University groups and integrators who develop walking and handling software need a small humanoid robot that one or two people can run in an ordinary room. They buy it ready to walk from a supplier of research equipment. Many will take off a hand and fit their own tool, so the hand need only look like one and carry a hung or strapped load. Visitors stand close to it at shows, so no cable may lie outside the limbs. Between runs it rests folded on its own feet. When it is stopped it must sink, not drop. During trials it hangs from an overhead hook. It must see the room and the ground ahead. It works indoors, dry, at 10 to 30 °C, on level floors.

The maker builds electric drives. Dies and moulds must pay for themselves within two years' output, and its fitters assemble by hand, without lifting gear.

| Item | Target or limit |
|---|---|
| Driven axes | 23 |
| Height standing | 1,500 mm at most |
| Height at rest | 1,000 mm at most |
| Width, arms hanging | 500 mm at most |
| Mass with battery | 40 kg at most |
| Load at each hand | 2 kg, at any reach |
| Shoulder to palm | 400 mm at least |
| Battery supply | 46.8 V nominal, to suit the buyers' chargers |
| Running time | 2 h at a mean draw of 210 W |
| Cost to build | 15,000 euros at most |
| Volume | 1,000 a year |

## Design

## Folding to a metre, and what that asks of the knee

I spend the 23 axes as six in each leg, five in each arm and one at the waist. Hip to ankle is 629 mm, of which the shank is 330. Standing, the hip axis is 682 mm above the floor and the crown 651 above that, so the robot is 1,333 mm tall. With the knee bent 144° and the torso leaning 22°, it rests at about 880 mm.

In that squat the shank leans 49°, so the knee lies 330 × sin 49° = 249 mm ahead of the ankle. The further back the weight stands, the more the knees must hold. I allow it back to the ankles, where a 35 kg robot loads each knee with 172 N × 0.249 m = 43 N m, for as long as it rests. At the permitted 40 kg it would be 49. I therefore hold the mass at 35 kg and rate the knee at 45 N m.

On one leg with an upright trunk, hip roll carries 343 N × 0.1185 m = 41 N m. Walking puts that on each hip about half the time, which heats like 29 N m held steadily.

## A motor on every axis

The knee could be driven from the hip by a crank and rod, which would lighten the thigh. But it turns through 151°, and a rod has only cos 75.5° = 0.25 of its lever left at both ends, just where the squat needs its torque. So the knee's unit lies on the knee's own axis, and I do the same at every joint except the ankle.

The cost aim leaves 650 euros an axis even if everything else were free, which rules out complete bought joints. We buy motor parts, gear sets and bearings, and turn the 6061 housings ourselves, for units of only two sizes: nine of 84 × 60 mm and fourteen of 56 × 55 mm in each robot.

| Unit | Used at | Motor × ratio × 0.9 | Rated, N m | Peak, N m |
|---|---|---|---|---|
| Large | knees | 2.35 × 22.5 | 45 | 120 |
| Medium | hips, waist | 2.35 × 14.3 | 30 | 88 |
| Small | arms, ankles | 0.63 × 16 | 9 | 25 |

Large and medium differ in their gears, and the knee has its own driver board, which limits the peak to 120 N m. The medium ratio would fail at the knee: 30 N m against 43. A crossed roller bearing in each unit carries the next link, so outside the units only the ankle needs bearings.

## Two motors that share an ankle

One small unit for ankle pitch would hold 9 N m. With 172 N on each foot, the weight could stand only 52 mm ahead of the ankle. Instead two small units sit in the calf and work the heel through 26 mm cranks and two rods. Moving together they pitch the foot with 16 N m rated, which allows 93 mm; opposed, they roll it. It also keeps the motors' mass out of the foot. The foot hangs on a steel cross with 8 mm pins in plain bushes.

## Sinking without brakes

The two hip pitch units stand back to back in the pelvis with 14 mm between them, filled by the frames' floors. A 15 mm brake on each would push the legs 30 mm further apart. I leave brakes out everywhere. On a stop, the drivers stay powered and damp the robot down into its squat, and a watchdog cuts their supply 4.7 s later. A braking resistor on the shoulder yoke takes the returned energy.

## Metal bones, thin skin

Load-bearing aluminium shells would need a large die for each, and at 2 mm they would weigh about two and a half times as much as plastic. So frames, nearly all of 7075, carry the loads, and PC-ABS covers, 2 mm thick on the limbs and 2.5 on the torso, give the shape. Most limb covers are halves that meet on their moulds' parting line and are drafted from it.

The six large leg frames are drop-forged and then milled, because from solid most of the metal would become chips. The smaller frames are milled from plate, where a die would save too little to pay for itself in two years. The upper arm frame and forearm serve both sides, and the pelvis's two halves are one piece used twice.

The torso is a cage of floor, two plates and yoke round the battery, open to the sides. The pelvis is full of drives, so the 80 × 120 × 182 mm pack stands above the waist and slides in from the right. Two steel bolts hold it. A 60 g jolt on 2.5 kg is 1.5 kN, and over two contacts of 3 × 18 mm that is 14 MPa.

## Wires through turning joints

Loops outside the joints would be simple, but the brief forbids them. Each unit has a hollow shaft, 8 mm clear in the big ones and 5 mm in the small, and a lead of power and RS-485 runs from driver to driver. In the waist about 60 mm of loose wire takes up the twist. Waist, hip yaw, shoulder pitch and shoulder yaw would otherwise turn until the lead tore, so each has metal stops 3° past its working range. Each leg is fused at 12 A, which gives 12 × 46.8 = 560 W without end; the controller shares that among its joints.

## Head and hands

A bought lidar hangs under the head's deck, and a depth camera looks 48° down at the ground ahead. Both look through one tinted polycarbonate face. The hands are moulded rubber without moving fingers. Each is bonded to a cuff that two M3 screws hold in the forearm, and a buyer's tool can take its place in the 34 mm bore.

## Building it by hand

Each joint unit is built and calibrated at the bench. The pelvis comes first, then the waist, torso cage and yoke. Each leg, about 8 kg with its hip roll unit, is finished aside and hung on its hip frame with six screws from behind; each arm is hung with four. Each harness goes in before the last cover closes over it. To take a leg off again, the fitter removes the hip cover and the one screw of the sleeve in front of it, frees the lead and undoes those six screws.

## Check against the brief

- **Axes:** met, 23.
- **Heights:** met, 1,333 mm standing of 1,500 and about 880 mm at rest of 1,000.
- **Width:** met standing, 436 mm of 500 over the elbow caps. At rest the arms are drawn 8 to 11° out and span about 520 mm, so each must come in by some 2°.
- **Mass:** met as drawn, 35 kg of 40. The stronger shoulders keep it within the limit, as even four medium units would make it only 38.5.
- **Shoulder to palm:** met, 475 mm against 400.
- **2 kg at any reach:** missed as a lasting load. Held out level it takes 19.6 N × 0.475 m = 9.3 N m, and the arm adds about 6, against 9 rated and 25 peak. That is good for brief lifts. With the upper arm hanging and the forearm level, the load can stay: 19.6 N × 0.268 m = 5.3 N m, and under 2 for the forearm, against 9. Shoulder pitch and roll must get motors and gears that hold 17 N m steadily, a tenth over 9.3 + 6 = 15.3; the mass this adds also loads the knees and hip roll, which have room for about 1.5 kg while the hands are empty. Four medium units in place of the small ones would add about 3.5 kg, so a size between the two has to be worked out, with the shoulder's frames and covers round it. With 2 kg in each, 35 + 1.5 + 4 = 40.5 kg put 49 N m on a resting knee and 33 on a walking hip, against 45 and 30. So with loaded hands the controller keeps the weight at least 30 mm ahead of the ankles, where a knee holds 199 N × 0.219 m = 44 N m, and stands on both feet for one minute in four, which heats a hip like 33 × √0.75 = 29 N m.
- **Supply:** met, 13 cells in series, 46.8 V.
- **Running time:** 46.8 V × 9 Ah = 421 Wh, over 210 W, is 2.0 h. There is no margin, and cells fade, so the pack needs more than 9 Ah in the same case; then it is to be tested.
- **No outside cables:** met; leads pass the joints through the units' bores and run under the covers.
- **Sinking when stopped:** to be tested. If the pack itself fails, the damping is lost too. So every driver must get a small store of charge that then holds its three lower transistors closed for ten seconds: they short the motor's windings, which brake the fall. Under 43 N m a knee's motor takes 1.7 N m; it loses about 100 W at 2.35, so when shorted it turns at 100 × 1.7 / 2.35² = 31 rad/s, and the knee folds at about 80° a second.
- **Hanging:** met for the robot at rest if a spreader bar on the hook keeps the slings clear of the head: 35 kg on two M6 eyes rated at 75 kg each. A fall into slack loops is to be tested. The bar comes with the robot, with a shock absorber in each sling that gives at half its eye's 75 kg, as the slings lean out past the ears and the rating is for a straight pull.
- **Sight:** to be tested through the tinted face. Both sensors look ahead; the closed back of the head costs the lidar half its circle, and the waist turns 155° each way to show it the rest.
- **Hung or strapped load:** not shown. The fingers are rubber without a core, so they are to be tried with 2 kg; if it slips off, the cuff needs a hook.
- **Tool change:** met for the mounting, two screws. No supply or signal lead is laid to the wrist, so a powered tool needs its own battery, or a lead through the forearm unit's bore, still to be worked out.
- **Room temperature:** to be tested. A knee at rated torque should warm its housing by about 70 K with the thigh's fan running; hip roll and yaw have no fan. Whether hip roll's winding stays within class H at walking's 29 N m has to be worked out; if not, it needs a fan too. At 30 °C the knee reaches 100 °C, and metal rings show at knee, thigh and elbow, above a metal forearm. So that they can't burn a hand that brushes them, the controller sits the robot down when the housing of a knee, hip yaw or ankle unit, reckoned from its motor's thermistor and current, reaches 60 °C, and lets an arm hang when one of its units does. It rests with the weight 90 mm ahead of the ankles, where a knee holds 172 N × 0.159 m = 27 N m and warms by 70 × (27 / 45)² = 25 K, to 55 °C. The ankles then hold 172 N × 0.090 m = 15 N m of their 16, without a fan, and their units sit in the frame whose ring shows at the knee. So if one of them reaches 60 °C while the robot rests, the robot calls for its hook, and hangs there with its drives off until it has cooled. That would miss the brief's rest on its own feet: the calves would then need fans, or the folded legs stops that hold them unpowered. Loads come off the hands before such a rest.
- **Cost:** not costed; parts, work and tooling have to be priced against the 15,000 euros before release. Two unit sizes, shared frames, forged blanks and moulded covers serve it.
- **Volume:** the forging dies and moulds are chosen for 1,000 a year. That each pays for itself within 2,000 robots isn't shown, and needs toolmakers' prices.

I accept some limits. The knee ends at 146°, where calf meets thigh. Inward shoulder roll ends at 15°, because the arm's fork is closed under the shoulder. With the toes pointed, full ankle roll is not available. Standing for long on one leg exceeds the hip's rated torque.

The stronger shoulders, the pack of more than 9 Ah, the arms' closer resting pose, the drivers' stores of charge, and the spreader bar with its shock absorbers aren't yet in the model that follows. They hold up its release until they are made and the robot then passes four checks, besides those of running time, sight and a load hung on the hand:

1. Drop the robot into its slings.
2. Cut its power while it stands in slack slings, time its sinking and see that it doesn't topple.
3. Measure the rings after a long walk, and again after a long rest, at 30 °C.
4. Weigh the robot with its new shoulders, and work out the loads on knees, hips and ankles from that.

design.py (build123d, millimetres) builds the pieces and their assembly, and ends with product, the parts list, where each made piece names the folder of its shop programs. Its other words: bodies: what moves as one, the first standing still; joins: how the copies of a body hold; joints: a tree, each at 0 in the pose drawn; loops: pins that close a linkage; couples: gears, screws, belts and cables; order: each copy with the way it comes from, and how far; show: about six seconds of the product at work; yearly: how many are made in a year; spec: the ratings, loads, sizes and flows of such a product; drives: what moves each axis; tools: tool points with their payload; balances: it walks, flies, swims or balances; harnesses: wires and cables with their ends, holds and runs, cut to length. Part 1 of 5:

FILE: design.py
"""Small humanoid robot with 23 driven axes, resting in a deep squat.

Every link is drawn standing, for the left side, with x forward, y left and z up, about its own joint."""
import math
from bisect import bisect
from functools import cache
from itertools import accumulate
from types import SimpleNamespace

from build123d import *


# ---------------------------------------------------------------- skeleton
LEG_Y = 118.5
HIP_Y = 67  # face of the hip pitch flange
HIP_OUT = LEG_Y - HIP_Y
HIP_DROP = 30
YAW_FORWARD, YAW_DROP = 20, 132
KNEE_BACK, KNEE_DROP = 38, 137
SHANK = 330
ROLL_DROP, SOLE_DROP = 18, 35
WAIST_Z = 114  # face of the waist flange above the hip axis
SHOULDER_X, SHOULDER_Y, SHOULDER_Z = 2, 122, 360
SHOULDER_TILT = 16
SHOULDER_OUT, SHOULDER_DROP = 55, 14
ARM_SEAM = 113
ELBOW_FORWARD, ELBOW_DROP = 16, 94
FOREARM_BACK, FOREARM_SEAM, FOREARM = 10, 135, 83

# The squat, in degrees from standing with hanging arms.
LEAN, HIP_PITCH, KNEE_BEND = 22, -117, 144
ANKLE_PITCH = -(LEAN + HIP_PITCH + KNEE_BEND)
ARM_POSE = {"left": dict(pitch=-8.5, roll=10.5, yaw=4, elbow=-44, wrist=0), "right": dict(pitch=-27, roll=8.5, yaw=0, elbow=0, wrist=0)}
SIDES = {"left": 1, "right": -1}

# ---------------------------------------------------------------- skin
WALL = 2
DRAFT, BOSS_DRAFT = 0.02, 0.011  # slopes: a good degree on walls, a good half on bosses
SEAM = 0.1  # each cover stands this far back from a parting line
GATE_RELIEF = 0.6  # room for what is left of a neighbour's gate
KNEE_R, KNEE_HALF, KNEE_BAND, KNEE_SLOT_END = 52, 45, 16.5, -126
ELBOW_R, ELBOW_HALF, ELBOW_BAND = 36.5, 39, 13.5
SHOULDER_R, SHOULDER_BAND, SHOULDER_CHEEKS = 33, (-27.5, 22), (-41, 43)
ARM_NICKS = (-31, -65, -99)  # three short grooves behind the upper arm's outer seam
SHOULDER_HOLE, SHOULDER_HOLES = 5, ((0, -50), (-8, -5))  # along the barrel, and degrees from its top
SHOULDER_NECK_R, SHOULDER_NECK = 31.5, 68
NECK_WALL = 1.6  # where the shoulder's neck turns round the stop sleeve
HIP_R, HIP_BAND, HIP_SEAM = 48, (-46, 29.3), -30
FLANK = (44, 14)  # middle and spread of the hollows beside the belly, in degrees from the front
LARGE_CAP, SMALL_CAP = 64, 40
KEYHOLE, KEYHOLE_Y = 18, 65
HELMET_RIDGE = [(58, 606), (42, 611), (24, 614), (-4, 616), (-28, 617)]  # along each edge of the crown, as x and z
WRIST, FOREARM_TOP, WRIST_BORE = 40, 62, 34
COLLAR_Z, NECK_Z, BROW, EAR, EAR_RING, EAR_DISC = 379.8, 464, (547, 577), (-28, 571), 54, 42

# Rows of the lofted bodies: z, back, front, half width, fullness along x, fullness along y (2 is an ellipse); on the torso, the depth of the flanks' hollows;
# on the head, that and the x at which its moulds part.
THIGH_ROWS = [(-137, -90, 14, 45, 5, 4), (-118, -86.5, 20, 45, 4.7, 3.8), (-100, -75, 26, 45, 4, 3.5), (-88, -57, 29, 45, 3.4, 3.2), (-76, -46, 33, 45, 3, 3), (-52, -40, 39, 46.5, 2.6, 2.6), (-9.6, -49, 49, 49, 2, 2)]
UPPER_THIGH_ROWS = [(-131.7, -29, 69, 49, 2, 2), (-100, -30, 70, 49.5, 2.1, 2.1), (-66, -29, 69, 48, 2.3, 2.3), (-30, -29, 56, 42, 3.4, 3.4), (0, -29, 49, 41, 5, 6)]
SHANK_ROWS = [(-346, -11, -1, 29.3, 7, 7), (-343, -18, 5, 29.5, 8, 8), (-336, -24, 12, 29.8, 8, 8), (-324, -31, 21, 30, 8, 8), (-308, -38, 28, 30.5, 7, 7), (-288, -42.5, 32, 32, 6, 6), (-240, -44, 36, 38, 5, 5),
              (-175, -49, 43.5, 44.6, 5.8, 5.8), (-112, -56, 43.5, 45, 6, 6), (-90, -52.5, 44, 45, 6, 6), (-70, -39, 45, 44, 6, 6), (-50, -12, 46, 42, 5, 5), (-15, 0, 47, 34, 3.5, 3.5)]
SHOE_ROWS = [(4, -54, 156, 41, 4.6, 3.6), (14, -53.7, 153, 40.3, 4.6, 3.5), (24, -53.3, 146, 39.2, 4.6, 3.4), (33, -53, 130, 38.2, 4.5, 3.3), (44, -52.5, 100, 37.2, 4.2, 3.2), (56, -52, 76, 36.2, 3.7, 3), (68, -51, 64, 35, 3.3, 2.7)]
UPPER_ARM_ROWS = [(-112.7, -34, 34, 34, 2, 2), (-80, -35, 36, 35, 2.2, 2.2), (-50, -38, 39, 35, 2.7, 2.9), (-25, -40, 42, 35, 3.5, 4.2), (0, -41, 43, 34, 4, 5)]
ARM_ROWS = [(-94, -20.5, 52.5, 39, 5, 4), (-78, -27, 48.5, 39, 4.7, 3.8), (-61, -31.5, 33.5, 37.5, 4, 3.6), (-35, -33, 30, 34.5, 2.4, 2.4), (-16, -33.5, 31.5, 34.2, 2.15, 2.15), (-0.3, -34, 34, 34, 2, 2)]
ELBOW_ROWS = [(-134.7, -41, 21, 31, 2, 2), (-100, -43, 23, 33, 2.3, 2.3), (-72, -43.5, 23.5, 35.5, 2.8, 2.8), (-46, -40, 23.5, 35, 3.2, 3.2), (-34, -37, 23, 30, 3, 3), (-20, -33, 22, 22, 3, 3)]
PELVIS_ROWS = [(-54, -36, 40, 50, 5, 5), (-46, -57, 59, 61, 6, 6), (-25, -66.5, 65, 64, 7, 7), (25, -66.5, 65, 64, 7, 7), (52, -60, 61, 59, 4.5, 4.5), (66, -52, 54, 53, 3, 3), (79, -47, 47, 47, 2, 2)]
TORSO_ROWS = [(80, -54, 58, 54, 2.2, 2.2, 0), (98, -66, 73, 66, 2.7, 2.7, 0), (124, -73, 80, 74, 3.3, 3.3, 2), (170, -76, 82, 79, 3.4, 3.4, 6), (230, -78, 81, 87, 3.4, 3.4, 8), (280, -80, 87, 99, 3.3, 3.3, 4), (320, -80, 91, 107, 3.3, 3.3, 0),
              (360, -76, 82, 108, 3.3, 3.3, 0), (386, -65, 67, 103, 3, 3, 0), (402, -54, 55, 88, 2.4, 2.3, 0), (415, -47, 51, 62, 2.1, 2, 0), (430, -42, 49, 46, 2.3, 2, 0),
              (446, -39, 47.5, 38.5, 2.4, 2, 0), (456, -38.3, 46.6, 36.5, 2.4, 2, 0), (NECK_Z, -38, 46, 36, 2.4, 2, 0)]
# The throat's scoop: z, back, front, half width, and the shares of the wall that lie under and beside it.
THROAT_ROWS = [(397, 47, 81, 15, 1, 0.2), (400.5, 38, 90, 26, 0.87, 0.48), (408, 31.5, 96.5, 35, 0.55, 0.83), (422, 29, 99, 40, 0.15, 1), (470, 27.8, 100, 41.5, 0, 1)]
HEAD_ROWS = [(452, -20, 66, 30, 2.8, 2, 0, 26), (NECK_Z, -38, 70, 36.6, 3.3, 2, 0, 26), (474, -39.6, 70.5, 37.8, 3.3, 2.05, 0, 25), (492, -45, 71, 42.6, 3.2, 2.2, 0, 20), (525, -58, 76, 55, 3.1, 2.7, 0, 11),
             (545, -66, 86.5, 61, 3.3, 3.3, 0, 6), (590, -72, 84, 59.8, 3.2, 3.1, 0, 5), (618, -68, 76, 54, 2.9, 2.8, 0, 5), (638, -56, 50, 41, 2.5, 2.5, 0, 0), (649, -38, 14, 22, 2.2, 2.2, 0, 0), (651, -20, -6, 5, 2, 2, 0, 0)]


def outline(z, back, front, half, full_x, full_y, hollow=0, parting=0, seam=90, draft=0):
    """A level section of a lofted body, as two splines that meet at the angle seam, which is also the way its mould opens."""
    def spot(t):
        c, s = math.cos(t), math.sin(t)
        x, y = math.copysign(abs(round(c, 12)) ** (2 / full_x), c), math.copysign(abs(round(s, 12)) ** (2 / full_y), s)
        dent = hollow * math.exp(-((math.degrees(math.atan2(abs(y), x)) - FLANK[0]) / FLANK[1]) ** 2)
        along, across = (back + front) / 2 + ((front - back) / 2 - dent) * x, (half - dent) * y
        lean = draft * min(1, max(full_x, full_y) - 2)
        return Vector(along - lean * abs(across) * x, across, z) if seam else Vector(along, across - lean * abs(along - parting) * y, z)

    edges = []
    for start in (math.radians(seam), math.radians(seam + 180)):
        fine = [spot(start + k * math.pi / 100) for k in range(101)]
        run = [0, *accumulate((b - a).length for a, b in zip(fine, fine[1:]))]
        marks = [(bisect(run, s := run[-1] * k / 14) - 1, s) for k in range(1, 14)]
        points = [fine[0], *(fine[i] + (fine[i + 1] - fine[i]) * ((s - run[i]) / (run[i + 1] - run[i])) for i, s in marks), fine[-1]]
        way = Vector(-math.sin(start), math.cos(start)) * (run[-1] / 14)
        edges.append(Edge.make_spline(points, [way, -way], parameters=list(range(15)), scale=False))
    return Wire(edges)


def even(rows, count):
    """Rows at even steps, on curves that pass through the given ones and never overshoot them."""
    steps = [math.hypot(b[0] - a[0], max(abs(v - u) for u, v in zip(a[1:4], b[1:4]))) for a, b in zip(rows, rows[1:])]
    rates = [[(v - u) / h for u, v in zip(a, b)] for a, b, h in zip(rows, rows[1:], steps)]
    slopes = [rates[0], *([2 * p * q / (p + q) if p * q > 0 else 0 for p, q in zip(a, b)] for a, b in zip(rates, rates[1:])), rates[-1]]
    out = []
    for i in range(count):
        s, k = i * sum(steps) / (count - 1), 0
        while k < len(steps) - 1 and s > steps[k]:
            s, k = s - steps[k], k + 1
        t, h = s / steps[k], steps[k]
        out.append([(1 + 2 * t) * (1 - t) ** 2 * a + t * (1 - t) ** 2 * h * p + t * t * (3 - 2 * t) * b + t * t * (t - 1) * h * q for a, b, p, q in zip(rows[k], rows[k + 1], slopes[k], slopes[k + 1])])
    return out


def barrel(row, about):
    """Rows that close a link round its joint: downward about "y", or upward about "x"."""
    z, back, front, half, full_x, full_y = row
    middle, deep, out = (back + front) / 2, (front - back) / 2, []
    for angle in (15, 30, 45, 58, 70, 80):
        c, s = math.cos(math.radians(angle)), math.sin(math.radians(angle))
        if about == "y":
            out.append((z - deep * s, middle - deep * c, middle + deep * c, half * (1 - s ** full_x) ** (1 / full_y), 2 + (full_x - 2) * c ** 3, full_y))
        else:
            reach = deep * (1 - s ** full_y) ** (1 / full_x)
            out.append((z + half * s, middle - reach, middle + reach, half * c, full_x, 2 + (full_y - 2) * c ** 3))
    return out


def body(rows, wall=0, about=None, seam=90, shut=(False, False), count=20, draft=0):
    """A smooth solid through the rows. With wall: the room inside it, which runs past the ends that aren't shut."""
    if wall:
        near = [(rows[max(k - 1, 0)], rows[min(k + 1, len(rows) - 1)]) for k in range(len(rows))]
        rows = [[r[0], *(r[i] + way * min(wall * math.hypot(1, (b[i] - a[i]) / (b[0] - a[0])), 0.5 * r[3]) for i, way in ((1, 1), (2, -1), (3, -1))), *r[4:]] for r, (a, b) in zip(rows, near)]
        rows[0][0] += 0 if about == "y" else wall if shut[0] else -0.5
        rows[-1][0] -= 0 if about == "x" else wall if shut[1] else -0.5
    rows = [*barrel(rows[0], "y")[::-1], *rows] if about == "y" else [*rows, *barrel(rows[-1], "x")] if about else rows
    solid = Solid.make_loft([outline(*r, seam=seam, draft=draft) for r in even(rows, count)])
    for row, closed, up in ((rows[0], about == "y" or shut[0], -1), (rows[-1], about == "x" or shut[1], 1)):
        if draft and closed:
            roof = [(-300, across, row[0] + up * rise) for across, rise in ((0, -0.01), (100, -100 * draft), (100, 5), (-100, 5), (-100, -100 * draft))]
            solid = solid.cut(Rot(0, 0, seam - 90) * Solid.extrude(Face(Wire.make_polygon(roof)), (600, 0, 0)))
    return solid


def link_places():
    """Where each link lies in the squat; the robot faces -x."""
    leg = Rot(0, LEAN + HIP_PITCH, 0) * Pos(YAW_FORWARD - KNEE_BACK, 0, -HIP_DROP - YAW_DROP - KNEE_DROP) * Rot(0, KNEE_BEND, 0) * Pos(0, 0, -SHANK)
    at = {"pelvis": Rot(0, 0, 180) * Pos(-leg.position.X, 0, ROLL_DROP + SOLE_DROP - leg.position.Z) * Rot(0, LEAN, 0)}
    at["torso"] = at["pelvis"]
    for side, s in SIDES.items():
        arm = ARM_POSE[side]
        for name, on, step in (
            ("hip", "pelvis", Pos(0, s * LEG_Y, 0) * Rot(0, HIP_PITCH, 0) * Pos(0, 0, -HIP_DROP)),
            ("upper thigh", "hip", Pos()),
            ("thigh", "upper thigh", Pos(YAW_FORWARD, 0, -YAW_DROP)),
            ("shank", "thigh", Pos(-KNEE_BACK, 0, -KNEE_DROP) * Rot(0, KNEE_BEND, 0)),
            ("cross", "shank", Pos(0, 0, -SHANK) * Rot(0, ANKLE_PITCH, 0)),
            ("foot", "cross", Pos(0, 0, -ROLL_DROP - SOLE_DROP)),
            ("shoulder", "torso", Pos(SHOULDER_X, s * SHOULDER_Y, SHOULDER_Z) * Rot(s * SHOULDER_TILT, arm["pitch"], 0) * Pos(0, s * SHOULDER_OUT, -SHOULDER_DROP)),
            ("upper arm", "shoulder", Rot(s * (arm["roll"] - SHOULDER_TILT), 0, 0)),
            ("arm", "upper arm", Pos(0, 0, -ARM_SEAM) * Rot(0, 0, s * arm["yaw"])),
            ("elbow", "arm", Pos(ELBOW_FORWARD, 0, -ELBOW_DROP) * Rot(0, arm["elbow"], 0)),
            ("forearm", "elbow", Pos(-FOREARM_BACK, 0, -FOREARM_SEAM) * Rot(0, 0, s * arm["wrist"])),
        ):
            at[f"{side} {name}"] = (at[on] if on in at else at[f"{side} {on}"]) * step
    return at


AT = link_places()

# ---------------------------------------------------------------- joint units
# A unit's origin is the face of its output flange, and its body lies toward -z. Sizes are diameters, or depths from that face.
SMALL = SimpleNamespace(
    name="Small", outside=56, gear_end=22, spigot=50, ring=42, ring_bore=38, pin_screw=3, pin_angles=(30, 150, 270), nut_thread=50, nut_chamfer=2.5, nut_metal="aluminium 7075-T6",
    roller_bore=35, roller=46, roller_wide=5, flange=40, flange_thick=5, flange_bore=17, flange_circle=27, screw=3, flange_grip=9, seat=3, lip=38, dowel_in=3, wave_strip=0.25, wave_free=1.4, seal_wide=2,
    stator=50, stator_bore=30, hub=24, bearing="6801", journal=12, ball=21, boss=23.4, sun_stub=10, tube=7, rear_circle=50, rear_angles=(45, 135, 225, 315),
    rear_seat=3.5, rear_grip=4.5, thick_rear=5.5, thick_seat=7, board=44, board_hole=10, ledge=34, pin_circle=39, magnet=21, slot=6, window=42,
    phases=(-123, -83, -43), bridge=30.8, bridge_wide=4, thermistor=(138, 145), board_screws=(-150, 30), cover_edge=7.5, collar=5.2, clips={180: "thin", 0: "thin"})
LARGE = SimpleNamespace(
    name="Large", outside=84, gear_end=27, spigot=77, ring=70, ring_bore=63, pin_screw=4, pin_angles=(30, 90, 150, 210, 270, 330), nut_thread=80, nut_chamfer=0.8, nut_metal="alloy steel 42CrMo4",
    roller_bore=60, roller=76, roller_wide=8, flange=66, flange_thick=6, flange_bore=30, flange_circle=48, screw=4, flange_grip=11, seat=5, lip=64, dowel_in=5, wave_strip=0.3, wave_free=1.6, seal_wide=3,
    stator=75, stator_bore=55, hub=47, bearing="6803", journal=17, ball=26, boss=30, sun_stub=14, tube=10, rear_circle=75, rear_angles=(30, 90, 150, 210, 270, 330),
    rear_seat=4, rear_grip=6, thick_rear=10, thick_seat=9, board=66, board_hole=13, ledge=55, pin_circle=60, magnet=24, slot=8, window=62,
    phases=(-130, -88, -46), bridge=49, bridge_wide=6, thermistor=(150, 155), board_screws=(-155, 45), cover_edge=10, collar=5, clips={})
ROLLER_FRONT, PILOT, NUT_FRONT, NUT_PITCH = 3, 1, 1.5, 0.75
RING_PROUD = 0.4  # the outer ring stands so far out of its seat, and 0.23 at the least, so that the nut always bears on the ring
# Tooth-wound motors: the air gap bears 34 kPa at rated and 98 kPa at peak torque in the large one, 31 and 87 in the small.
# They are wound for 0.085 and 0.065 N m an ampere of amplitude: peak torque at 80 and 27 A, and 4550 and 5950 rpm unloaded on 46.8 V.
STATOR_LONG, STACK, BALL_WIDE, AIR_GAP = 20, 15, 5, 0.4
BOARD_THICK, REAR_COVER, REAR_TAP, PIN_SCREW, PIN_SINK = 1.6, 1, 6.4, 6, 0.5
THIRDS = (60, 180, 300)
LEAD_IN = 0.8
LIP_THICK, LIP_ROOT, GEAR_GAP = 2, 0.3, 0.3  # the carrier's lip behind the inner ring, its root radius, and the room beside each gear
LUG, LUG_HIGH, LUG_ANGLES = 7, 1.5, (0, 120, 240)  # round ribs outside the ring gear, which carry its torque into the housing
WAVES, WAVE_ROOM, WAVE_WIDE = 4, 1, 1.2  # the rotor's wave washer presses with 32 N in the large unit and 25 N in the small
INSULATOR, PHASE_HOLE = 0.5, 3.8  # under the driver, and round its phase lands
CODE_TRACK = 5  # the code disc's track is this much smaller across than the bore of the rotor's magnet
GRIP, GRIP_LONG = {"thin": 2.6, "thick": 3.6, "waist": 5.6}, 4  # bores that pinch the three sizes of lead
# Nano-Fit sockets on the large drivers and the hip board: the middle of the pins, the way the plug draws out in degrees, and the pins in a row.
DRIVER_SOCKETS = {"J1": (7, 21, -45, 4), "J2": (-21.6, -3.6, 75, 4)}
HUB_SOCKETS = {"J1": (0, 6, 90, 7), "J2": (18.5, 6, 90, 4), "J3": (-18.5, 6, 90, 4)}
NANO_PITCH, NANO_PEG, NANO_PEG_AHEAD = 2.5, 1.7, 8.43
GAP_PAD = 2  # squeezed by a tenth between the bridge and the rear cover
FLANGE_ANGLES = (30, 90, 150, 210, 270, 330)
SLIP = 0.04  # comes off every spigot and pilot
BOND = 0.02  # play of a seat that takes retaining compound
BEARING_FIT, PIN_FIT = 0.01, 0.02  # interference under an inner ring (k5), and on a dowel
SUN_SOCKET = 7.5  # depth of the sun in the rotor shaft; the seal lies behind it
DOG, DOG_DEEP = 3, 2  # the slot by which the rotor shaft drives the sun's two dogs
SPANNER_HOLE, SPANNER_ANGLES = 2.2, (45, 135, 225, 315)
for u in (SMALL, LARGE):
    u.roller_back = ROLLER_FRONT + u.roller_wide
    u.stator_front = u.gear_end + 2
    u.nose, u.nut_back = ROLLER_FRONT + RING_PROUD, u.roller_back + 2
    u.nose_back = u.nut_back + 0.5
    u.joint = u.nose_back + 2.5
    u.pin_depth = u.gear_end - 3.25
    u.front_ball = u.gear_end + 1 + WAVE_ROOM + BALL_WIDE
    u.wall_front = u.stator_front + STATOR_LONG + 0.5
    u.wall_back = u.wall_front + 1.5
    u.board_depth = u.wall_back + 3.6
    u.tube_end = u.wall_back + 3.2
    u.carrier_front = u.flange_thick
    u.rim = u.wall_back + 8
    u.long = u.rim + REAR_COVER

# Gear sets: unit, ratio of each stage, grams, rated and peak N m at an efficiency of 0.9, degrees a second.
GEARS = {"Small": (SMALL, (3.56, 4.5), 105, 9, 25, 2100), "Medium": (LARGE, (4.5, 3.18), 360, 30, 88, 1830), "Large": (LARGE, (4.5, 5), 370, 45, 120, 1150)}

PITCH = {2: 0.4, 2.5: 0.45, 3: 0.5, 4: 0.7, 5: 0.8, 6: 1}
CLEARANCE = {2: 2.2, 2.5: 2.7, 3: 3.4, 4: 4.5, 5: 5.5}
CAP_HEAD = {2: 3.8, 2.5: 4.5, 3: 5.5, 4: 7, 5: 8.5}
COUNTERBORE = {3: 6.2, 4: 8, 5: 9.5}
SUNK_HEAD = 2.24  # ISO 10642: head diameter over thread
UP = (Align.CENTER, Align.CENTER, Align.MIN)
DOWN = (Align.CENTER, Align.CENTER, Align.MAX)
X, Y, Z = Vector(1, 0, 0), Vector(0, 1, 0), Vector(0, 0, 1)


def facing(origin, z_dir, x_dir=None):
    return Plane(origin, x_dir=x_dir, z_dir=z_dir).location


def circle_of(diameter, angles, z=0):
    return [Rot(0, 0, a) * Pos(diameter / 2, 0, z) for a in angles]


def spots(at, centres, z=0):
    return [at * Pos(x, y, z) for x, y in centres]


def turned(*corners, mode=Mode.ADD):
    """Revolves a section, given as (diameter, z) corners, about z."""
    return revolve(Face(Wire.make_polygon([(d / 2, 0, z) for d, z in corners])), Axis.Z, mode=mode)


def ring(bore, outside, low, high, edge=0):
    if not edge:
        return turned((bore, low), (outside, low), (outside, high), (bore, high))
    a, b = bore + 2 * edge, outside - 2 * edge
    return turned((bore, low + edge), (a, low), (b, low), (outside, low + edge), (outside, high - edge), (b, high), (a, high), (bore, high - edge))


def rod(at, diameter, low, high):
    return at * Solid.make_cylinder(diameter / 2, high - low, Plane.XY.offset(low))


def block(x0, x1, y0, y1, z0, z1):
    return Solid.make_box(x1 - x0, y1 - y0, z1 - z0, Plane((x0, y0, z0)))


def drill(places, diameter, deep, above=0):
    """Holes down the z axis of each place."""
    add([rod(at, diameter, -deep, above) for at in places], mode=Mode.SUBTRACT)


def tap_hole(places, thread, deep, above=0):
    """Blind threads, with the tap drill two pitches deeper."""
    drill(places, thread, deep, above)
    drill(places, thread - PITCH[thread], deep + 2 * PITCH[thread])


def countersink(places, thread, above=2):
    head = SUNK_HEAD * thread
    add([at * Solid.make_cone(thread / 2, head / 2 + above, (head - thread) / 2 + above, Plane.XY.offset((thread - head) / 2)) for at in places], mode=Mode.SUBTRACT)


FLIP = Rot(180, 0, 0)
FRONT_VIEW, SIDE_VIEW = Plane.YZ.location, Plane.XZ.location


def pin_places(u, angles=None):
    """The radial screws that tie the two housings together; they end short of the ring gear."""
    return [at * Rot(0, 90, 0) for at in circle_of(u.outside - 2 * PIN_SINK, angles or u.pin_angles, -u.pin_depth)]


def key_places(u):
    """Radial spring pins between those screws carry the reaction torque, and give to the scatter of holes that are drilled apart."""
    return pin_places(u, THIRDS)


def ring_lugs(u, play, front):
    return [rod(at, LUG - 2 * play, -u.gear_end, -front) for at in circle_of(u.ring + 2 * LUG_HIGH - LUG, LUG_ANGLES)]


def rear_places(u, depth):
    return [at * FLIP for at in circle_of(u.rear_circle, u.rear_angles, -depth)]


def ledge_places(u, angles):
    return [at * FLIP for at in circle_of(u.pin_circle, [-a for a in angles], -u.board_depth)]


def dowel_place(u):
    return Pos(-u.flange_circle / 2, 0, 0)


def rear_dowel_place(u):
    return Pos(-u.rear_circle / 2, 0, -u.rim) * FLIP


def spanner_places(u):
    return circle_of(u.flange + 6, SPANNER_ANGLES, -NUT_FRONT)


def make_motor_housing(u):
    shoulder = u.stator_front + (STATOR_LONG + STACK) / 2
    seat, recess, ledge = u.wall_back - 1, u.board + 0.4, u.board_depth - INSULATOR
    step = [(u.spigot, -u.stator_front), (u.stator, -u.stator_front - 1)] if u.spigot > u.stator else []
    with BuildPart() as p:
        turned((u.outside, -u.joint), (u.spigot + 1, -u.joint), (u.spigot, -u.joint - 0.5), *step, (u.stator, -shoulder), (u.stator - 2, -shoulder), (u.stator - 2, -u.wall_front),
               (u.boss, -u.wall_front), (u.boss, BALL_WIDE - seat), (u.ball + 0.6, BALL_WIDE - seat), (u.ball + BOND, BALL_WIDE - seat - 0.3), (u.ball + BOND, -seat), (u.ball - 2.5, -seat), (u.ball - 2.5, -u.wall_back),
               (u.ledge, -u.wall_back), (u.ledge, -ledge), (recess, -ledge), (recess, -u.rim), (u.outside - 2 * LEAD_IN, -u.rim), (u.outside, LEAD_IN - u.rim))
        tap_hole(rear_places(u, u.rim), u.screw, REAR_TAP)
        drill([rear_dowel_place(u)], 3 - PIN_FIT, 5)
        drill(ledge_places(u, u.board_screws), 2, 6)
        drill(ledge_places(u, u.phases), PHASE_HOLE, 6)
        drill(ledge_places(u, u.thermistor), 1.5, 6)
        drill(pin_places(u), CLEARANCE[u.pin_screw], 5)
        countersink(pin_places(u), u.pin_screw)
        drill(key_places(u), u.pin_screw, 5, 1)
    return p.part


def make_gear_housing(u):
    nose, collar, spigot, back = u.nose, u.nose_back, u.spigot - SLIP, u.gear_end + 1.5
    seat = u.gear_end + 1
    with BuildPart() as p:
        turned((u.roller + BOND, -nose - 0.3), (u.roller + 0.6, -nose), (u.nut_thread - 1, -nose), (u.nut_thread, -nose - 0.5), (u.nut_thread, 1.5 - collar), (u.nut_thread - 1.2, 1.5 - collar), (u.nut_thread - 1.2, -collar),
               (u.outside, -collar), (u.outside, -u.joint), (spigot, -u.joint), (spigot, 0.5 - back), (spigot - 1, -back), (u.boss, -back), (u.boss, -u.front_ball),
               (u.ball + 0.6, -u.front_ball), (u.ball + BOND, 0.3 - u.front_ball), (u.ball + BOND, -seat), (u.ball - 2.5, -seat), (u.ball - 2.5, -u.gear_end), (u.ring, -u.gear_end),
               (u.ring, -u.roller_back - 0.4), (u.ring + 0.8, -u.roller_back), (u.roller + BOND, -u.roller_back))
        add(ring_lugs(u, 0, u.roller_back), mode=Mode.SUBTRACT)
        drill(pin_places(u) + key_places(u), u.pin_screw, PIN_SCREW + 1)
    return p.part


def make_bearing_nut(u):
    """Tightened with a pin spanner on thread-locking compound, it clamps the crossed roller bearing; its lip makes a gap seal round the flange."""
    back = u.nut_back
    with BuildPart() as p:
        turned((u.flange + 0.5, -NUT_FRONT), (u.outside - 2 * u.nut_chamfer, -NUT_FRONT), (u.outside, -NUT_FRONT - u.nut_chamfer), (u.outside, -back), (u.nut_thread, -back), (u.nut_thread, -ROLLER_FRONT), (u.flange + 0.5, -ROLLER_FRONT))
        drill(spanner_places(u), SPANNER_HOLE, ROLLER_FRONT - NUT_FRONT)
    return p.part


def make_output_flange(u):
    """Lies face to face on the carrier, so that the pull of its class 12.9 screws bends nothing. Its back is ground to suit the inner ring's width."""
    pilot, seat = u.flange - SLIP, u.roller_bore + BEARING_FIT
    with BuildPart() as p:
        turned((u.flange_bore + 2, 0), (pilot - 0.6, 0), (pilot, -0.3), (pilot, -ROLLER_FRONT), (seat, -ROLLER_FRONT), (seat, 0.3 - u.flange_thick), (seat - 0.6, -u.flange_thick), (u.flange_bore, -u.flange_thick), (u.flange_bore, -1))
        drill(circle_of(u.flange_circle, FLANGE_ANGLES), CLEARANCE[u.screw], u.flange_thick)
        drill([dowel_place(u)], u.screw - PIN_FIT, u.flange_thick)
    return p.part


def make_rotor_shaft(u):
    front, back = u.gear_end + 1, u.wall_back + 0.6
    a, b, floor = u.front_ball, u.wall_back - 1 - BALL_WIDE, front + SUN_SOCKET + u.seal_wide
    journal, shoulder, hub, bore, socket = u.journal + BEARING_FIT, u.journal + 2.5, u.hub - SLIP, u.tube + 1.5, u.sun_stub + BOND
    with BuildPart() as p:
        turned((socket, -front), (journal - 0.6, -front), (journal, -front - 0.3), (journal, -a), (shoulder, -a), (shoulder, -a - 0.8), (hub - 0.6, -a - 0.8), (hub, -a - 1.1), (hub, 0.8 - b), (shoulder, 0.8 - b), (shoulder, -b),
               (journal, -b), (journal, 0.3 - back), (journal - 0.6, -back), (bore, -back), (bore, -floor), (socket, -floor))
        with Locations((0, 0, -front)):
            Box(DOG, u.hub, DOG_DEEP, align=DOWN, mode=Mode.SUBTRACT)
    return p.part


def make_tube_seal(u):
    """Sits in the rotor shaft and runs on the cable tube: it keeps the gears' grease from the code disc."""
    front = u.gear_end + 1 + SUN_SOCKET
    back = front + u.seal_wide
    with BuildPart() as p:
        turned((u.tube, -front - 0.4), (u.tube + 0.8, -front), (u.sun_stub + 0.1, -front), (u.sun_stub + 0.1, -back), (u.tube + 1, -back), (u.tube, -front - 0.7))
    return p.part


def make_cable_tube(u):
    with BuildPart() as p:
        ring(u.tube - 1, u.tube, -u.tube_end, -u.carrier_front)
    return p.part


def make_rear_cover(u):
    """Takes the bridge's heat to the housing and the frame, and leaves the two sockets open."""
    with BuildPart() as p:
        with BuildSketch(mode=Mode.PRIVATE) as window:
            Circle(u.window / 2)
            with Locations((0, u.cover_edge)):
                Rectangle(u.outside, u.outside, align=(Align.CENTER, Align.MAX), mode=Mode.INTERSECT)
            fillet(window.vertices(), 2)
        with BuildSketch(Plane.XY.offset(-u.long)):
            Circle(u.outside / 2 - 0.4)
            add(window.sketch, mode=Mode.SUBTRACT)
        extrude(amount=REAR_COVER)
        drill(rear_places(u, u.long), CLEARANCE[u.screw], REAR_COVER)
        drill([rear_dowel_place(u)], CLEARANCE[3], 0, REAR_COVER)
    return p.part


def socket_pegs(x, y, heading, row):
    return [Pos(x, y, BOARD_THICK) * Rot(0, 0, heading) * Pos(NANO_PEG_AHEAD, s * NANO_PITCH * (row - 1) / 2) for s in (1, -1)]


def make_driver_board(u, sockets=()):
    with BuildPart() as p:
        ring(u.board_hole, u.board, 0, BOARD_THICK)
        for ref in sockets:
            drill(socket_pegs(*DRIVER_SOCKETS[ref]), NANO_PEG, BOARD_THICK)
        for angles, hole in ((u.board_screws, 2.2), (u.phases, 1.6), (u.thermistor, 0.8)):
            drill(circle_of(u.pin_circle, angles, BOARD_THICK), hole, BOARD_THICK)
    return p.part


def make_board_insulator(u):
    """Heat-conducting silicone sheet between the driver and the housing's ledge."""
    with BuildPart() as p:
        ring(u.ledge - 0.4, u.board, -INSULATOR, 0)
        for angles, hole in ((u.board_screws, 2.2), (u.phases, 2.6), (u.thermistor, 1.4)):
            drill(circle_of(u.pin_circle, angles), hole, INSULATOR)
    return p.part


def make_gap_pad(u):
    """Lies on the six transistors."""
    with BuildPart() as p:
        ring(u.bridge - u.bridge_wide, u.bridge + u.bridge_wide, -u.rim, GAP_PAD - u.rim)
        left = u.bridge / 2 * math.cos(math.radians(u.phases[0] - 19))
        add(block(left, u.outside, u.cover_edge, u.outside, -u.long, 0), mode=Mode.INTERSECT)
    return p.part


def make_stator(u):
    """Wound stack; its three phase pins and two thermistor pins are soldered into the driver."""
    front, back, turns = u.stator_front, u.stator_front + STATOR_LONG, (STATOR_LONG - STACK) / 2
    with BuildPart() as p:
        ring(u.stator_bore, u.stator - SLIP, turns - back, -front - turns)
        ring(u.stator_bore + 2, u.stator - 3, -back, -front, 1)
        for angles, pin in ((u.phases, 1.4), (u.thermistor, 0.6)):
            add([rod(at, pin, back - u.board_depth, BOARD_THICK + 0.6) for at in ledge_places(u, angles)])
    return p.part


def make_rotor(u):
    middle = u.stator_front + STATOR_LONG / 2
    with BuildPart() as p:
        ring(u.hub, u.stator_bore - 2 * AIR_GAP, -middle - STACK / 2, STACK / 2 - middle)
    return p.part


def make_ball_ring(u, inner):
    with BuildPart() as p:
        ring(*((u.journal, u.journal + 2.9) if inner else (u.journal + 3, u.ball)), 0, BALL_WIDE)
    return p.part


def make_wave_washer(u):
    """Presses the rotor's floating front bearing against the fixed rear one."""
    def strip(angle):
        rise = (u.wave_free - u.wave_strip) / 2 * math.cos(math.radians(WAVES * angle))
        return Rot(0, 0, angle) * Wire.make_rect(WAVE_WIDE, u.wave_strip, Plane((u.ball / 2 - 0.7, 0, rise), x_dir=X, z_dir=Y))

    wave = 360 // WAVES
    with BuildPart() as p:
        add([Solid.make_loft([strip(start + k) for k in range(0, wave + 1, 9)]) for start in range(0, 360, wave)])
    return p.part


def make_roller_ring(u, inner):
    """Sealed crossed roller bearing; the rollers are a ridge on the inner ring."""
    seat, track = (u.roller_bore, u.flange) if inner else (u.roller, u.flange + 0.1)
    middle, roller = (ROLLER_FRONT + u.roller_back) / 2, u.roller_wide / 4
    with BuildPart() as p:
        turned((seat, -ROLLER_FRONT), (track, -ROLLER_FRONT), (track, roller - middle), (track + 2 * roller, -middle), (track, -roller - middle), (track, -u.roller_back),
               (seat + math.copysign(2 * LIP_ROOT, track - seat), -u.roller_back), (seat, LIP_ROOT - u.roller_back))
    return p.part


def gear_depths(u):
    """Where the output carrier, the second stage and the first carrier end."""
    plate = u.roller_back + LIP_THICK
    second = plate + (u.gear_end - plate) / 2
    return plate, second, second + 1.8


def make_ring_gear(gears):
    """No hole breaks the rim; the bore is the pitch circle."""
    u = GEARS[gears][0]
    front = gear_depths(u)[0] + GEAR_GAP
    with BuildPart() as p:
        add([rod(Pos(), u.ring - SLIP, -u.gear_end, -front), *ring_lugs(u, SLIP, front)])
        drill([Pos()], u.ring_bore, u.gear_end)
    return p.part


def make_sun(gears):
    u, (first, _), *_ = GEARS[gears]
    with BuildPart() as p:
        ring(u.tube + 0.6, u.journal - 0.1, -u.gear_end - 0.8 - DOG_DEEP, 0.3 - u.gear_end)
        Box(DOG - SLIP, u.hub, u.long, align=DOWN, mode=Mode.INTERSECT)
        ring(u.tube + 0.6, u.ring_bore / (first - 1), 0.3 - u.gear_end, -gear_depths(u)[2] - 0.3)
        ring(u.tube + 0.6, u.sun_stub, -u.gear_end - 8, 0.3 - u.gear_end)
    return p.part


def make_carrier(gears):
    """Both carriers, the second sun and six planets, at their pitch circles."""
    u, ratios, *_ = GEARS[gears]
    plate, second, first = gear_depths(u)
    bore, seat = u.tube + BOND, u.roller_bore + BEARING_FIT
    with BuildPart() as p:
        turned((bore, -u.carrier_front), (seat - 0.6, -u.carrier_front), (seat, -u.carrier_front - 0.3), (seat, -u.roller_back), (u.lip, -u.roller_back), (u.lip, -plate), (bore, -plate))
        fillet(p.edges().filter_by(GeomType.CIRCLE).sort_by_distance((0, seat / 2, -u.roller_back))[0], LIP_ROOT)
        ring(u.tube + 0.6, u.ring_bore - 3, -first, -second - 0.3)
        ring(u.tube + 0.6, u.ring_bore / (ratios[1] - 1), -first, -plate - GEAR_GAP)
        for ratio, top, low in ((ratios[1], plate, second), (ratios[0], first, u.gear_end - 0.3)):
            sun = u.ring_bore / (ratio - 1)
            for at in circle_of((u.ring_bore + sun) / 2, (0, 120, 240)):
                add([rod(at, (u.ring_bore - sun) / 2 - 0.4, -low, -top - GEAR_GAP), rod(at, u.screw + 1, -first - 1, 0.1 - top)])
        drill(circle_of(u.flange_circle, FLANGE_ANGLES), u.screw, plate + 0.1)
        drill([dowel_place(u)], u.screw, u.flange_thick + u.dowel_in + 0.5)
    return p.part


def make_rotor_magnet(u):
    with BuildPart() as p:
        turned((u.journal + SLIP, 1 - u.wall_back), (u.journal + 2.5, 1 - u.wall_back), (u.journal + 2.5, -u.wall_back - 0.3), (u.magnet + 8, -u.wall_back - 0.3), (u.magnet + 8, -u.wall_back - 2.2),
               (u.magnet, -u.wall_back - 2.2), (u.magnet, -u.wall_back - 0.7), (u.journal + SLIP, -u.wall_back - 0.7))
    return p.part


def make_code_disc(u):
    """Its bright track swells and narrows once a turn, and is read by light, so the rotor's magnet can't disturb it. The hub stops on the cable tube's end, and covers its edge."""
    front, bore, hub = u.wall_back + 1, u.tube + BOND, u.tube + 1.2
    with BuildPart() as p:
        turned((bore, -front), (u.magnet - 0.8, -front), (u.magnet - 0.8, -front - 0.4), (hub, -front - 0.4), (hub, -u.tube_end - 0.5), (u.tube - 0.6, -u.tube_end - 0.5), (u.tube - 1, -u.tube_end), (bore, -u.tube_end))
    return p.part


def clip_place(u, angle):
    """A clip is a cross hole that just breaks out of the collar's edge: the wires snap in one by one."""
    bore = GRIP[u.clips[angle]]
    mouth = min(bore / 2, 1.9)
    return Rot(0, 0, angle) * facing((u.tube / 2 + 0.5, 0, u.collar - math.sqrt(bore ** 2 - mouth ** 2) / 2), X)


def grip_place(u):
    return Pos(0, 0, u.collar - GRIP_LONG / 2)


def make_cable_bush(u):
    """Sits in the driver board: it centres the code disc's hub under its sensors, and holds the lead, so that no twist reaches the plug.
    The small one clips the lead in its collar; the large one holds a soft grip on the axis, so that the bend toward the plug lies at rest."""
    seat, bore = u.board_hole - 0.1, u.tube + 1.26
    throat = [(u.tube, 1.6), (u.tube - 1, 0.6)] if u.clips else [(u.tube, u.collar - GRIP_LONG), (u.tube - 1, u.collar - GRIP_LONG)]
    with BuildPart() as p:
        turned((bore + 0.6, -1.9), (seat - 0.6, -1.9), (seat, -1.6), (seat, BOARD_THICK), (seat + 1.1, BOARD_THICK), (seat + 1.1, u.collar), (u.tube, u.collar), *throat,
               (u.tube - 1, 0.3), (bore, 0.3), (bore, -1.6))
        for angle, lead in u.clips.items():
            drill([clip_place(u, angle)], GRIP[lead], 2.5, 2.5)
    return p.part


def make_cable_grip(slot, lead):
    """A sleeve on the lead, which is squeezed into a large unit's bush or a frame's slot, and grips the lead on each side of a joint."""
    with BuildPart() as p:
        ring(GRIP[lead], slot + 0.2, -GRIP_LONG / 2, GRIP_LONG / 2)
    return p.part


def make_grommet(u):
    """Lines the cable tube's front end; the wires turn freely in it."""
    face = -u.carrier_front
    with BuildPart() as p:
        turned((u.tube - 2, face - 3), (u.tube - 1, face - 3), (u.tube - 1, face), (u.tube + 2, face), (u.tube + 2, face + 0.8), (u.tube - 0.4, face + 0.8), (u.tube - 2, face))
    return p.part


def make_screw(standard, thread, long):
    with BuildPart() as p:
        shank = [(0, -long), (0.76 * thread, -long), (thread, 0.12 * thread - long)]
        if standard == "ISO4762":
            top, head = thread, CAP_HEAD[thread]
            turned(*shank, (thread, 0), (head, 0), (head, 0.9 * top), (0.9 * head, top), (0, top))
        elif standard == "ISO7380":
            top, head = 0.55 * thread, 1.9 * thread
            turned(*shank, (thread, 0), (head, 0), (head, 0.15 * top), (0.8 * head, 0.6 * top), (0.45 * head, top), (0, top))
        elif standard == "TAPPING":
            top, head = 0.83 * thread, 1.9 * thread
            turned((0, -long), (0.2 * thread, -long), (thread, 0.8 * thread - long), (thread, 0), (head, 0), (head, 0.58 * top), (0.65 * head, top), (0, top))
        else:
            top, head = 0, SUNK_HEAD * thread
            turned(*shank, (thread, (thread - head) / 2), (head, 0), (0, 0))
        with BuildSketch(Plane.XY.offset(top)):
            RegularPolygon(0.38 * thread, 6)
        extrude(amount=-0.4 * thread, mode=Mode.SUBTRACT)
    return p.part


def make_spring_pin(diameter, long):
    """ISO 8752, as it sits in its hole."""
    with BuildPart() as p:
        ring(0.6 * diameter, diameter, 0, long, 0.2)
        add(block(0, diameter, -0.15, 0.15, 0, long), mode=Mode.SUBTRACT)
    return p.part


def make_dowel(diameter, long):
    with BuildPart() as p:
        Cylinder(diameter / 2, long, align=UP)
        chamfer(p.edges().filter_by(GeomType.CIRCLE), 0.3)
    return p.part


# ---------------------------------------------------------------- frames
# Where each unit's flange lies in the link that carries its case; its x points the way its cable leaves.
HIP_ROLL_X, KNEE_Y, SHOULDER_ROLL_X, ELBOW_Y, ANKLE_Y = 31, 29, 33.5, 27, 20
UPPER_ANKLE, LOWER_ANKLE = (-13.5, -100), (6, -161)
WAIST_UNIT = facing((0, 0, WAIST_Z), Z, X)
HIP_PITCH_UNIT = facing((0, HIP_Y, 0), Y, X) * Rot(0, 0, -30)
HIP_ROLL_UNIT = facing((HIP_ROLL_X, 0, 0), X, -Y) * Rot(0, 0, -24)
HIP_YAW_UNIT = facing((YAW_FORWARD, 0, -YAW_DROP), -Z, X)
KNEE_UNIT = facing((-KNEE_BACK, KNEE_Y, -KNEE_DROP), Y, Z) * Rot(0, 0, 28)
ANKLE_UNITS = {"long": facing((UPPER_ANKLE[0], ANKLE_Y, UPPER_ANKLE[1]), Y, X), "short": facing((LOWER_ANKLE[0], -ANKLE_Y, LOWER_ANKLE[1]), -Y, Z) * Rot(0, 0, -25)}
SHOULDER_PITCH_UNIT = Pos(SHOULDER_X, SHOULDER_Y, SHOULDER_Z) * Rot(SHOULDER_TILT, 0, 0) * facing((0, 0, 0), Y, X)
SHOULDER_ROLL_UNIT = facing((SHOULDER_ROLL_X, 0, 0), X, -Y) * Rot(0, 0, -18)
SHOULDER_YAW_UNIT = facing((0, 0, -ARM_SEAM), -Z, X)
ELBOW_UNIT = facing((ELBOW_FORWARD, ELBOW_Y, -ELBOW_DROP), Y, Z) * Rot(0, 0, -14)
FOREARM_UNIT = facing((-FOREARM_BACK, 0, -FOREARM_SEAM), -Z, Y)
# Where the same flanges lie in the links that they turn.
HIP_FLANGE = facing((0, -HIP_OUT, HIP_DROP), Y, -X) * Rot(0, 0, -16)
UPPER_THIGH_FLANGE = facing((HIP_ROLL_X, 0, 0), X, -Z)
YAW_FLANGE = facing((0, 0, 0), -Z, -Y)
THIGH_FLANGE = YAW_FLANGE * Rot(0, 0, 90)
SHANK_FLANGE = facing((0, KNEE_Y, 0), Y, -Z) * Rot(0, 0, -15)
SHOULDER_FLANGE = facing((0, -SHOULDER_OUT, SHOULDER_DROP), Y, -X)
UPPER_ARM_FLANGE = facing((SHOULDER_ROLL_X, 0, 0), X, -Z)
ELBOW_FLANGE = facing((0, ELBOW_Y, 0), Y, -Z) * Rot(0, 0, 20)
DOWEL_SLIP = 0.02
DRIVER_WAY = 7  # lets a straight driver past a frame, on to a screw beneath it
ELBOW_SCREW = SMALL.rear_circle / 2 * math.sin(math.radians(SMALL.rear_angles[0]))  # two of the forearm unit's screws lie this far aside, under the elbow's cup
KNEE_CUP, ELBOW_CUP = 45.5, 30
HIP_PLATE, UPPER_ARM_PLATE, UPPER_ARM_RING = 11, 6, 11.5

# End stops. These joints carry a lead and meet no other link, so two lugs meet a few degrees past each end of the controller's range.
WAIST_RANGE, HIP_YAW_RANGE, SHOULDER_PITCH_RANGE, SHOULDER_YAW_RANGE, OVERRUN = (-155, 155), (-158, 158), (-177, 153), (-150, 150), 3
SLEEVE_PLAY, SLEEVE_PIN, SLEEVE_PAST = 0.06, 8, 4  # a stop sleeve's play on its unit, the spring pin that sets it, and its length past that pin
ARM_SLEEVE, ARM_LUG, ARM_LUG_TOP, ARM_LUG_HALF = 57.7, (25.7, 27.5), 1.8, 6  # outside; the lug's radii, its height over the flange, and half its angle
ARM_HUB, ARM_LUG_ROOM = 23, 2.2  # the next frame is cut back to this radius, so far over the flange, for that lug to pass
WAIST_SLEEVE, WAIST_LUG, WAIST_LUG_DEEP = 87, 49.5, 7
STOP_PIN, STOP_PIN_LONG, STOP_PIN_OUT, STOP_PIN_R = 6, 14, 5.5, 47
STOP_PIN_AT = Pos(-STOP_PIN_R, 0, WAIST_Z - PILOT) * FLIP
YAW_CUP, YAW_MOUTH, CUP_LUG_END, CUP_LUG_HALF = 45, 6, 0.5, 12  # the hip yaw unit's cup: its radius, and how far its mouth and its lug end short of the flange
THIGH_LUG, THIGH_LUG_TOP = (42.5, 46.3), 5

# Tapped holes that hold the covers, on the frames' faces.
PELVIS_HALF, PELVIS_TOP, PELVIS_WIDE = 46, 47, 40
PELVIS_FIX = [facing((x, 34, -12), X * x) for x in (PELVIS_HALF, -PELVIS_HALF)]
HIP_FIX = [facing((HIP_ROLL_X - LARGE.long - HIP_PLATE, -46, z), -X) for z in (4, 44)]
SLEEVE_FIX = [facing((HIP_ROLL_X - LARGE.long + 1.5, -36, 43), X)]
UPPER_THIGH_FIX = [Pos(YAW_FORWARD, 0, 0) * at * Rot(0, 90, 0) for at in circle_of(97.4, (72, 112, -72, -112), 13 - YAW_DROP)]
WINDOW_RELIEF = 2  # the yaw unit's window runs so far into the ribs' feet
THIGH_FIX, KNEE_TO_TIE = [facing((-10, -35, -30), -Y)], 73
THIGH_RING, STRIP_SEAT, STRIP_TOP, STRIP_HALF, STRIP_ANGLES = 49, 46, 48.7, 11, (108, -108)
STRIP_FIX = [at * Rot(0, 90, 0) for at in circle_of(2 * STRIP_TOP, STRIP_ANGLES, -4.6)]
SHANK_FIX = [facing((19, -9, -206), -Y)]
SHOULDER_FIX = [facing((-19, y, z), Z * z) for y, z in ((-36, 32), (-40, -9))]
UPPER_ARM_FIX = [facing((-30, y, -54.5), -X) for y in (8, -8)]
ARM_FIX = [facing((2, -28, -24), -Y)]
ELBOW_FIX = [facing((-25 - FOREARM_BACK, -ELBOW_BAND, -68), -Y)]
SOCKET_FIX = Pos(-34, 0, -SMALL.long)
FIX_DEEP = 5.5

# Ankle
CRANK, CRANK_RISE, ROD_Y, HEEL_Y = 26, 10, 11.5, 16
# Rod ends to ISO 12240-4, series K, size 5; ball, neck, collar and stud are one hardened piece, which tilts 25 degrees.
BALL_NECK, BALL_COLLAR, BALL_STUD, BALL_STUD_LONG = 6.4, 9.5, 6, 6.5
BALL, BALL_WIDTH, EYE, EYE_WIDE, ROD_END_LONG, ROD_THREAD, ROD_END_TAP = 11.1, 12, 16, 6, 27, 5, 12
ROD, ROD_STUD, ROD_IN, ROD_CORE, ROD_RELIEF, LOCK_NUT = 7, 13, 8, 3.9, 1.5, 2.5
CRANK_SCREWS = circle_of(SMALL.flange_circle, FLANGE_ANGLES, SMALL.seat)  # flush, as the rod sweeps over them
ANKLE_PIN, BUSH, BUSH_LONG, BUSH_FLANGE = 8, 10, 8, 1
JOURNAL = ANKLE_PIN - 0.02  # f7
FORK_IN, FORK_OUT, ROLL_LUGS = 14, 22, (-32, -19, 15, 23)
SOLE, FOOT_PLATE = 4, 10
SHOE_SCREWS = [(x, s * y) for x, y in ((122, 14), (72, 22)) for s in (1, -1)]
HEEL = Vector(-CRANK * math.cos(math.radians(CRANK_RISE)), 0, ROLL_DROP + SOLE_DROP + CRANK * math.sin(math.radians(CRANK_RISE)))

# Torso and head
BATTERY, BATTERY_AT = (80, 120, 182), Pos(-12, 0, 124)

CAGE_BACK, CAGE_FRONT, CAGE_HALF, CAGE_WALL, CAGE_TOP = -57.3, 33.3, 46, 5, 316
YOKE_LOW, YOKE_TOP, YOKE_HALF, YOKE_ROOF = 306.5, 380, 38, 9
YOKE_SCREWS = [facing((x, y, 311), X * x) for x in (CAGE_FRONT, CAGE_BACK) for y in (-22, 22)]
PLATE_EARS = [(x, y) for x in (-33, 33) for y in (-18, 18)]
CAGE_FOOT, POST, WINDOW_HALF = 122.5, 5, 27
PLATE_PLACES = [Pos(), Pos(CAGE_BACK + CAGE_FRONT, 0, 0) * Rot(0, 0, 180)]
FOOT_BOLTS = [Pos(CAGE_FRONT, y, CAGE_FOOT - 5) * FLIP for y in (-40, -24, 24, 40)]
BOARD_X = CAGE_FRONT + POST
POWER_BOARD, POWER_HOLES, POWER_AT = (92, 90), [(x, y) for x in (-41, 41) for y in (-40, 40)], facing((BOARD_X, 0, 192), X, Y)
COMPUTER, COMPUTER_HOLES, COMPUTER_AT = (90, 58), [(x, y) for x in (-41, 41) for y in (-25, 25)], facing((BOARD_X, 0, 275), X, Y)
FAN, FAN_THICK, FAN_BOLT = 40, 10, 16
FAN_CORNERS = [(x, y) for x in (-FAN_BOLT, FAN_BOLT) for y in (-FAN_BOLT, FAN_BOLT)]
FAN_HOLES = FAN_CORNERS[::3]
# A fan in each thigh and one in the pelvis draw in through slots behind, and blow over the frames and the units' housings. With them a knee's 100 W
# at rated torque warm its housing by about 70 K and its class H winding by 100; the squat's 30 W by 20 and 30.
THIGH_FAN, THIGH_FAN_HOLES = facing((-24, FAN_BOLT - KNEE_BAND - 3.8, -47), -X, Y), FAN_CORNERS[:2]
BOARD_SPACER, FAN_SPACER = 3, 5
PELVIS_FAN = facing((-PELVIS_HALF - FAN_SPACER, 0, 0), -X, Y)
HUB_BOARD, HUB_HOLES, HUB_AT = (56, 38), [(-23, -14), (23, -14)], facing((PELVIS_HALF + BOARD_SPACER, 0, -20), X, Y)
FAN_PLACES = [COMPUTER_AT * Pos(0, 0, 14), facing((SHOULDER_X - YOKE_HALF, 0, 346), -X, Y)]
SPEAKER_AT, SPEAKER_HOLES = facing((SHOULDER_X + YOKE_HALF, 0, 361), X, Y), [(-30, 0), (30, 0)]
SOCKET_SCREWS = [facing((CAGE_FRONT - CAGE_WALL / 2, CAGE_HALF, z), Y) for z in (228, 258)]
BACK_FIX = [PLATE_PLACES[1] * at for at in spots(POWER_AT, POWER_HOLES[::2]) + spots(COMPUTER_AT, COMPUTER_HOLES[1::2])]
COLLAR_FIX = [Pos(9, y, YOKE_TOP) for y in (-47, 47)]
STRAP_X, EYE_THREAD = -8, 6
EYE_HIGH, EYE_RING, EYE_WIRE, CORD = 18.2, 28, 7.6, 4
LIFTING_EYES = [Pos(-13, s * 43, YOKE_TOP) * Rot(0, 0, s * 78) for s in (-1, 1)]  # each eye's hole looks toward its keyhole in the collar
RESISTOR_AT, RESISTOR_HOLES = facing((SHOULDER_X - YOKE_HALF, 35, 348), -X, Z), [(-25, 0), (25, 0)]
CHEST_FIX = [facing((CAGE_FRONT, y, z), X) for y, z in ((-54, 165), (-54, 245), (54, 290))]
CHEST_SEAT = 2.4
STOP_Z, STOP_HIGH, STOP_THICK, STOP_LUG = 207, 20, 3, 8
STOP_SCREWS = [facing((CAGE_FRONT - CAGE_WALL + STOP_LUG / 2, s * BATTERY[1] / 2, STOP_Z), Y * s) for s in (1, -1)]
NECK_AT, NECK_LONG, NECK_CIRCLES = Pos(0, 0, YOKE_TOP), 80, (57, 40)
CORNERS, HEAD_BOLTS = (45, 135, 225, 315), (40, 140, 220, 320)
NECK_FOOT, HEAD_FOOT, HEAD_RIB = 6, 10, 16
DECK = (546, 554)
LIDAR_AT, LIDAR_HOLES = facing((12, 0, DECK[0]), -Z, X), [(x, y) for x in (-24, 24) for y in (-18, 18)]
CAMERA_DIP, CAMERA_HOLES = 48, [(-22.5, 0), (22.5, 0)]
CAMERA_AT = Pos(46.5, 0, 569) * Rot(0, CAMERA_DIP, 0) * facing((0, 0, 0), X, Y)  # it looks out under the brow band
MICROPHONE_AT, MICROPHONE_HOLES = Pos(-4, 0, DECK[1]), [(0, -22), (0, 22)]
HEAD_FIX = [facing((-30, 0, z), -X) for z in (484, 530)]
STAND_OFF, STAND_OFF_STUD, FACE_POSTS = 28, 5, [facing((17, y, 550), Y * y) for y in (30, -30)]
FACE_FIX = [at * Pos(0, 0, STAND_OFF) for at in FACE_POSTS]
WRIST_SCREWS = [at * Rot(0, 90, 0) for at in circle_of(WRIST + 0.6, (-60, -120), 7 - FOREARM)]


def lobes(*circles):
    """A face round circles (x, y, radius), given counterclockwise."""
    edges, sides = [], []
    for (x0, y0, r0), (x1, y1, r1) in zip(circles, circles[1:] + circles[:1]):
        sides.append(math.atan2(y1 - y0, x1 - x0) - math.acos((r0 - r1) / math.hypot(x1 - x0, y1 - y0)))
    on = lambda c, a: (c[0] + c[2] * math.cos(a), c[1] + c[2] * math.sin(a))
    for k, c in enumerate(circles):
        a, b = sides[k - 1], sides[k]
        edges += [Edge.make_three_point_arc(on(c, a), on(c, a + (b - a) % math.tau / 2), on(c, b)), Edge.make_line(on(c, b), on(circles[(k + 1) % len(circles)], b))]
    return Face(Wire(edges))


def figure(*corners):
    """A face with corners (x, y) or (x, y, radius)."""
    face = Face(Wire.make_polygon([c[:2] for c in corners]))
    for x, y, radius in (c for c in corners if len(c) == 3):
        face = face.fillet_2d(radius, [face.vertices().sort_by_distance((x, y, 0))[0]])
    return face


def oblong(x0, x1, y0, y1, radius):
    return figure((x0, y0, radius), (x1, y0, radius), (x1, y1, radius), (x0, y1, radius))


def disc(x, y, radius):
    return Face(Wire.make_circle(radius, Plane((x, y, 0))))


def sector(inner, outer, middle, half):
    """Part of a ring, so many degrees to each side of its middle."""
    arc = lambda r: [Vector(r, 0).rotate(Axis.Z, middle + a) for a in (-half, 0, half)]
    near, far = arc(inner), arc(outer)
    return Face(Wire([Edge.make_line(near[0], far[0]), Edge.make_three_point_arc(*far), Edge.make_line(far[2], near[2]), Edge.make_three_point_arc(*near[::-1])]))


def blended(radius, *faces):
    """The faces as one, with a cutter's radius in each corner where two of them cross."""
    own = [Vector(v) for face in faces for v in face.vertices()]
    first, *others = (face if face.normal_at().Z > 0 else -face for face in faces)
    whole = first.fuse(*others).face()
    return whole.fillet_2d(radius, [v for v in whole.vertices() if all((Vector(v) - corner).length > 0.001 for corner in own)])


def prism(at, face, low, high):
    return at * Solid.extrude(Pos(0, 0, low) * face, (0, 0, high - low))


def along_x(face, x0, x1):
    """Extrudes a front view (y, z)."""
    return prism(FRONT_VIEW, face, x0, x1)


def along_y(face, y0, y1):
    """Extrudes a side view (x, z)."""
    return prism(SIDE_VIEW, face, -y1, -y0)


def along_z(face, z0, z1):
    return prism(Pos(), face, z0, z1)


def drafted(at, face, *ends, draft=DRAFT):
    """A prism that narrows from its place's plane toward each end, or widens if the draft is negative."""
    halves = []
    for end in ends:
        straight = Solid.extrude(face, (0, 0, end))
        walls = [wall for wall in straight.faces() if abs(wall.normal_at().Z) < 0.5]
        halves.append(at * straight.draft(walls, Plane((0, 0, 0), z_dir=(0, 0, end)), math.degrees(math.atan(draft))))
    return halves[0].fuse(*halves[1:]) if halves[1:] else halves[0]


def cut(*tools):
    add(list(tools), mode=Mode.SUBTRACT)


def flange_face(u, at, seat, slot=0, sunk=0, sunk_angles=FLANGE_ANGLES):
    """What a link needs to sit on an output flange: pilot, dowel, six screws and the cable's way."""
    cut(rod(at, u.flange, -PILOT - 0.01, 0))
    drill([at], u.flange_bore - 1, 0.5, seat + sunk)
    drill([at * spot for spot in circle_of(u.flange_circle, FLANGE_ANGLES)], CLEARANCE[u.screw], 0.5, seat + sunk)
    drill([at * dowel_place(u)], u.screw + DOWEL_SLIP, 0.5, seat + sunk)
    if sunk:
        drill([at * spot for spot in circle_of(u.flange_circle, sunk_angles, seat)], COUNTERBORE[u.screw], 0, sunk)
    if slot:
        cut(prism(at, lobes((0, 0, u.slot / 2), (slot, 0, u.slot / 2)), -PILOT - 0.01, seat + sunk))


def rear_face(u, at, seat, slot=0, sunk=0, reach=0):
    """What a link needs to carry a unit: dowel, screws, a window for its sockets and the cable's way."""
    back = -u.long - seat - sunk
    cut(rod(at, u.window, back, -u.long))
    drill([at * spot for spot in rear_places(u, u.long)], CLEARANCE[u.screw], 0, seat)
    drill([at * rear_dowel_place(u)], 3 + DOWEL_SLIP, 0, REAR_COVER + seat + sunk)
    if sunk:
        drill([at * spot for spot in rear_places(u, u.long + seat)], COUNTERBORE[u.screw], 0, sunk)
    if slot:
        cut(prism(at, lobes((0, 0, u.slot / 2 + 1), (slot, 0, u.slot / 2 + 1)), back, reach - u.long))
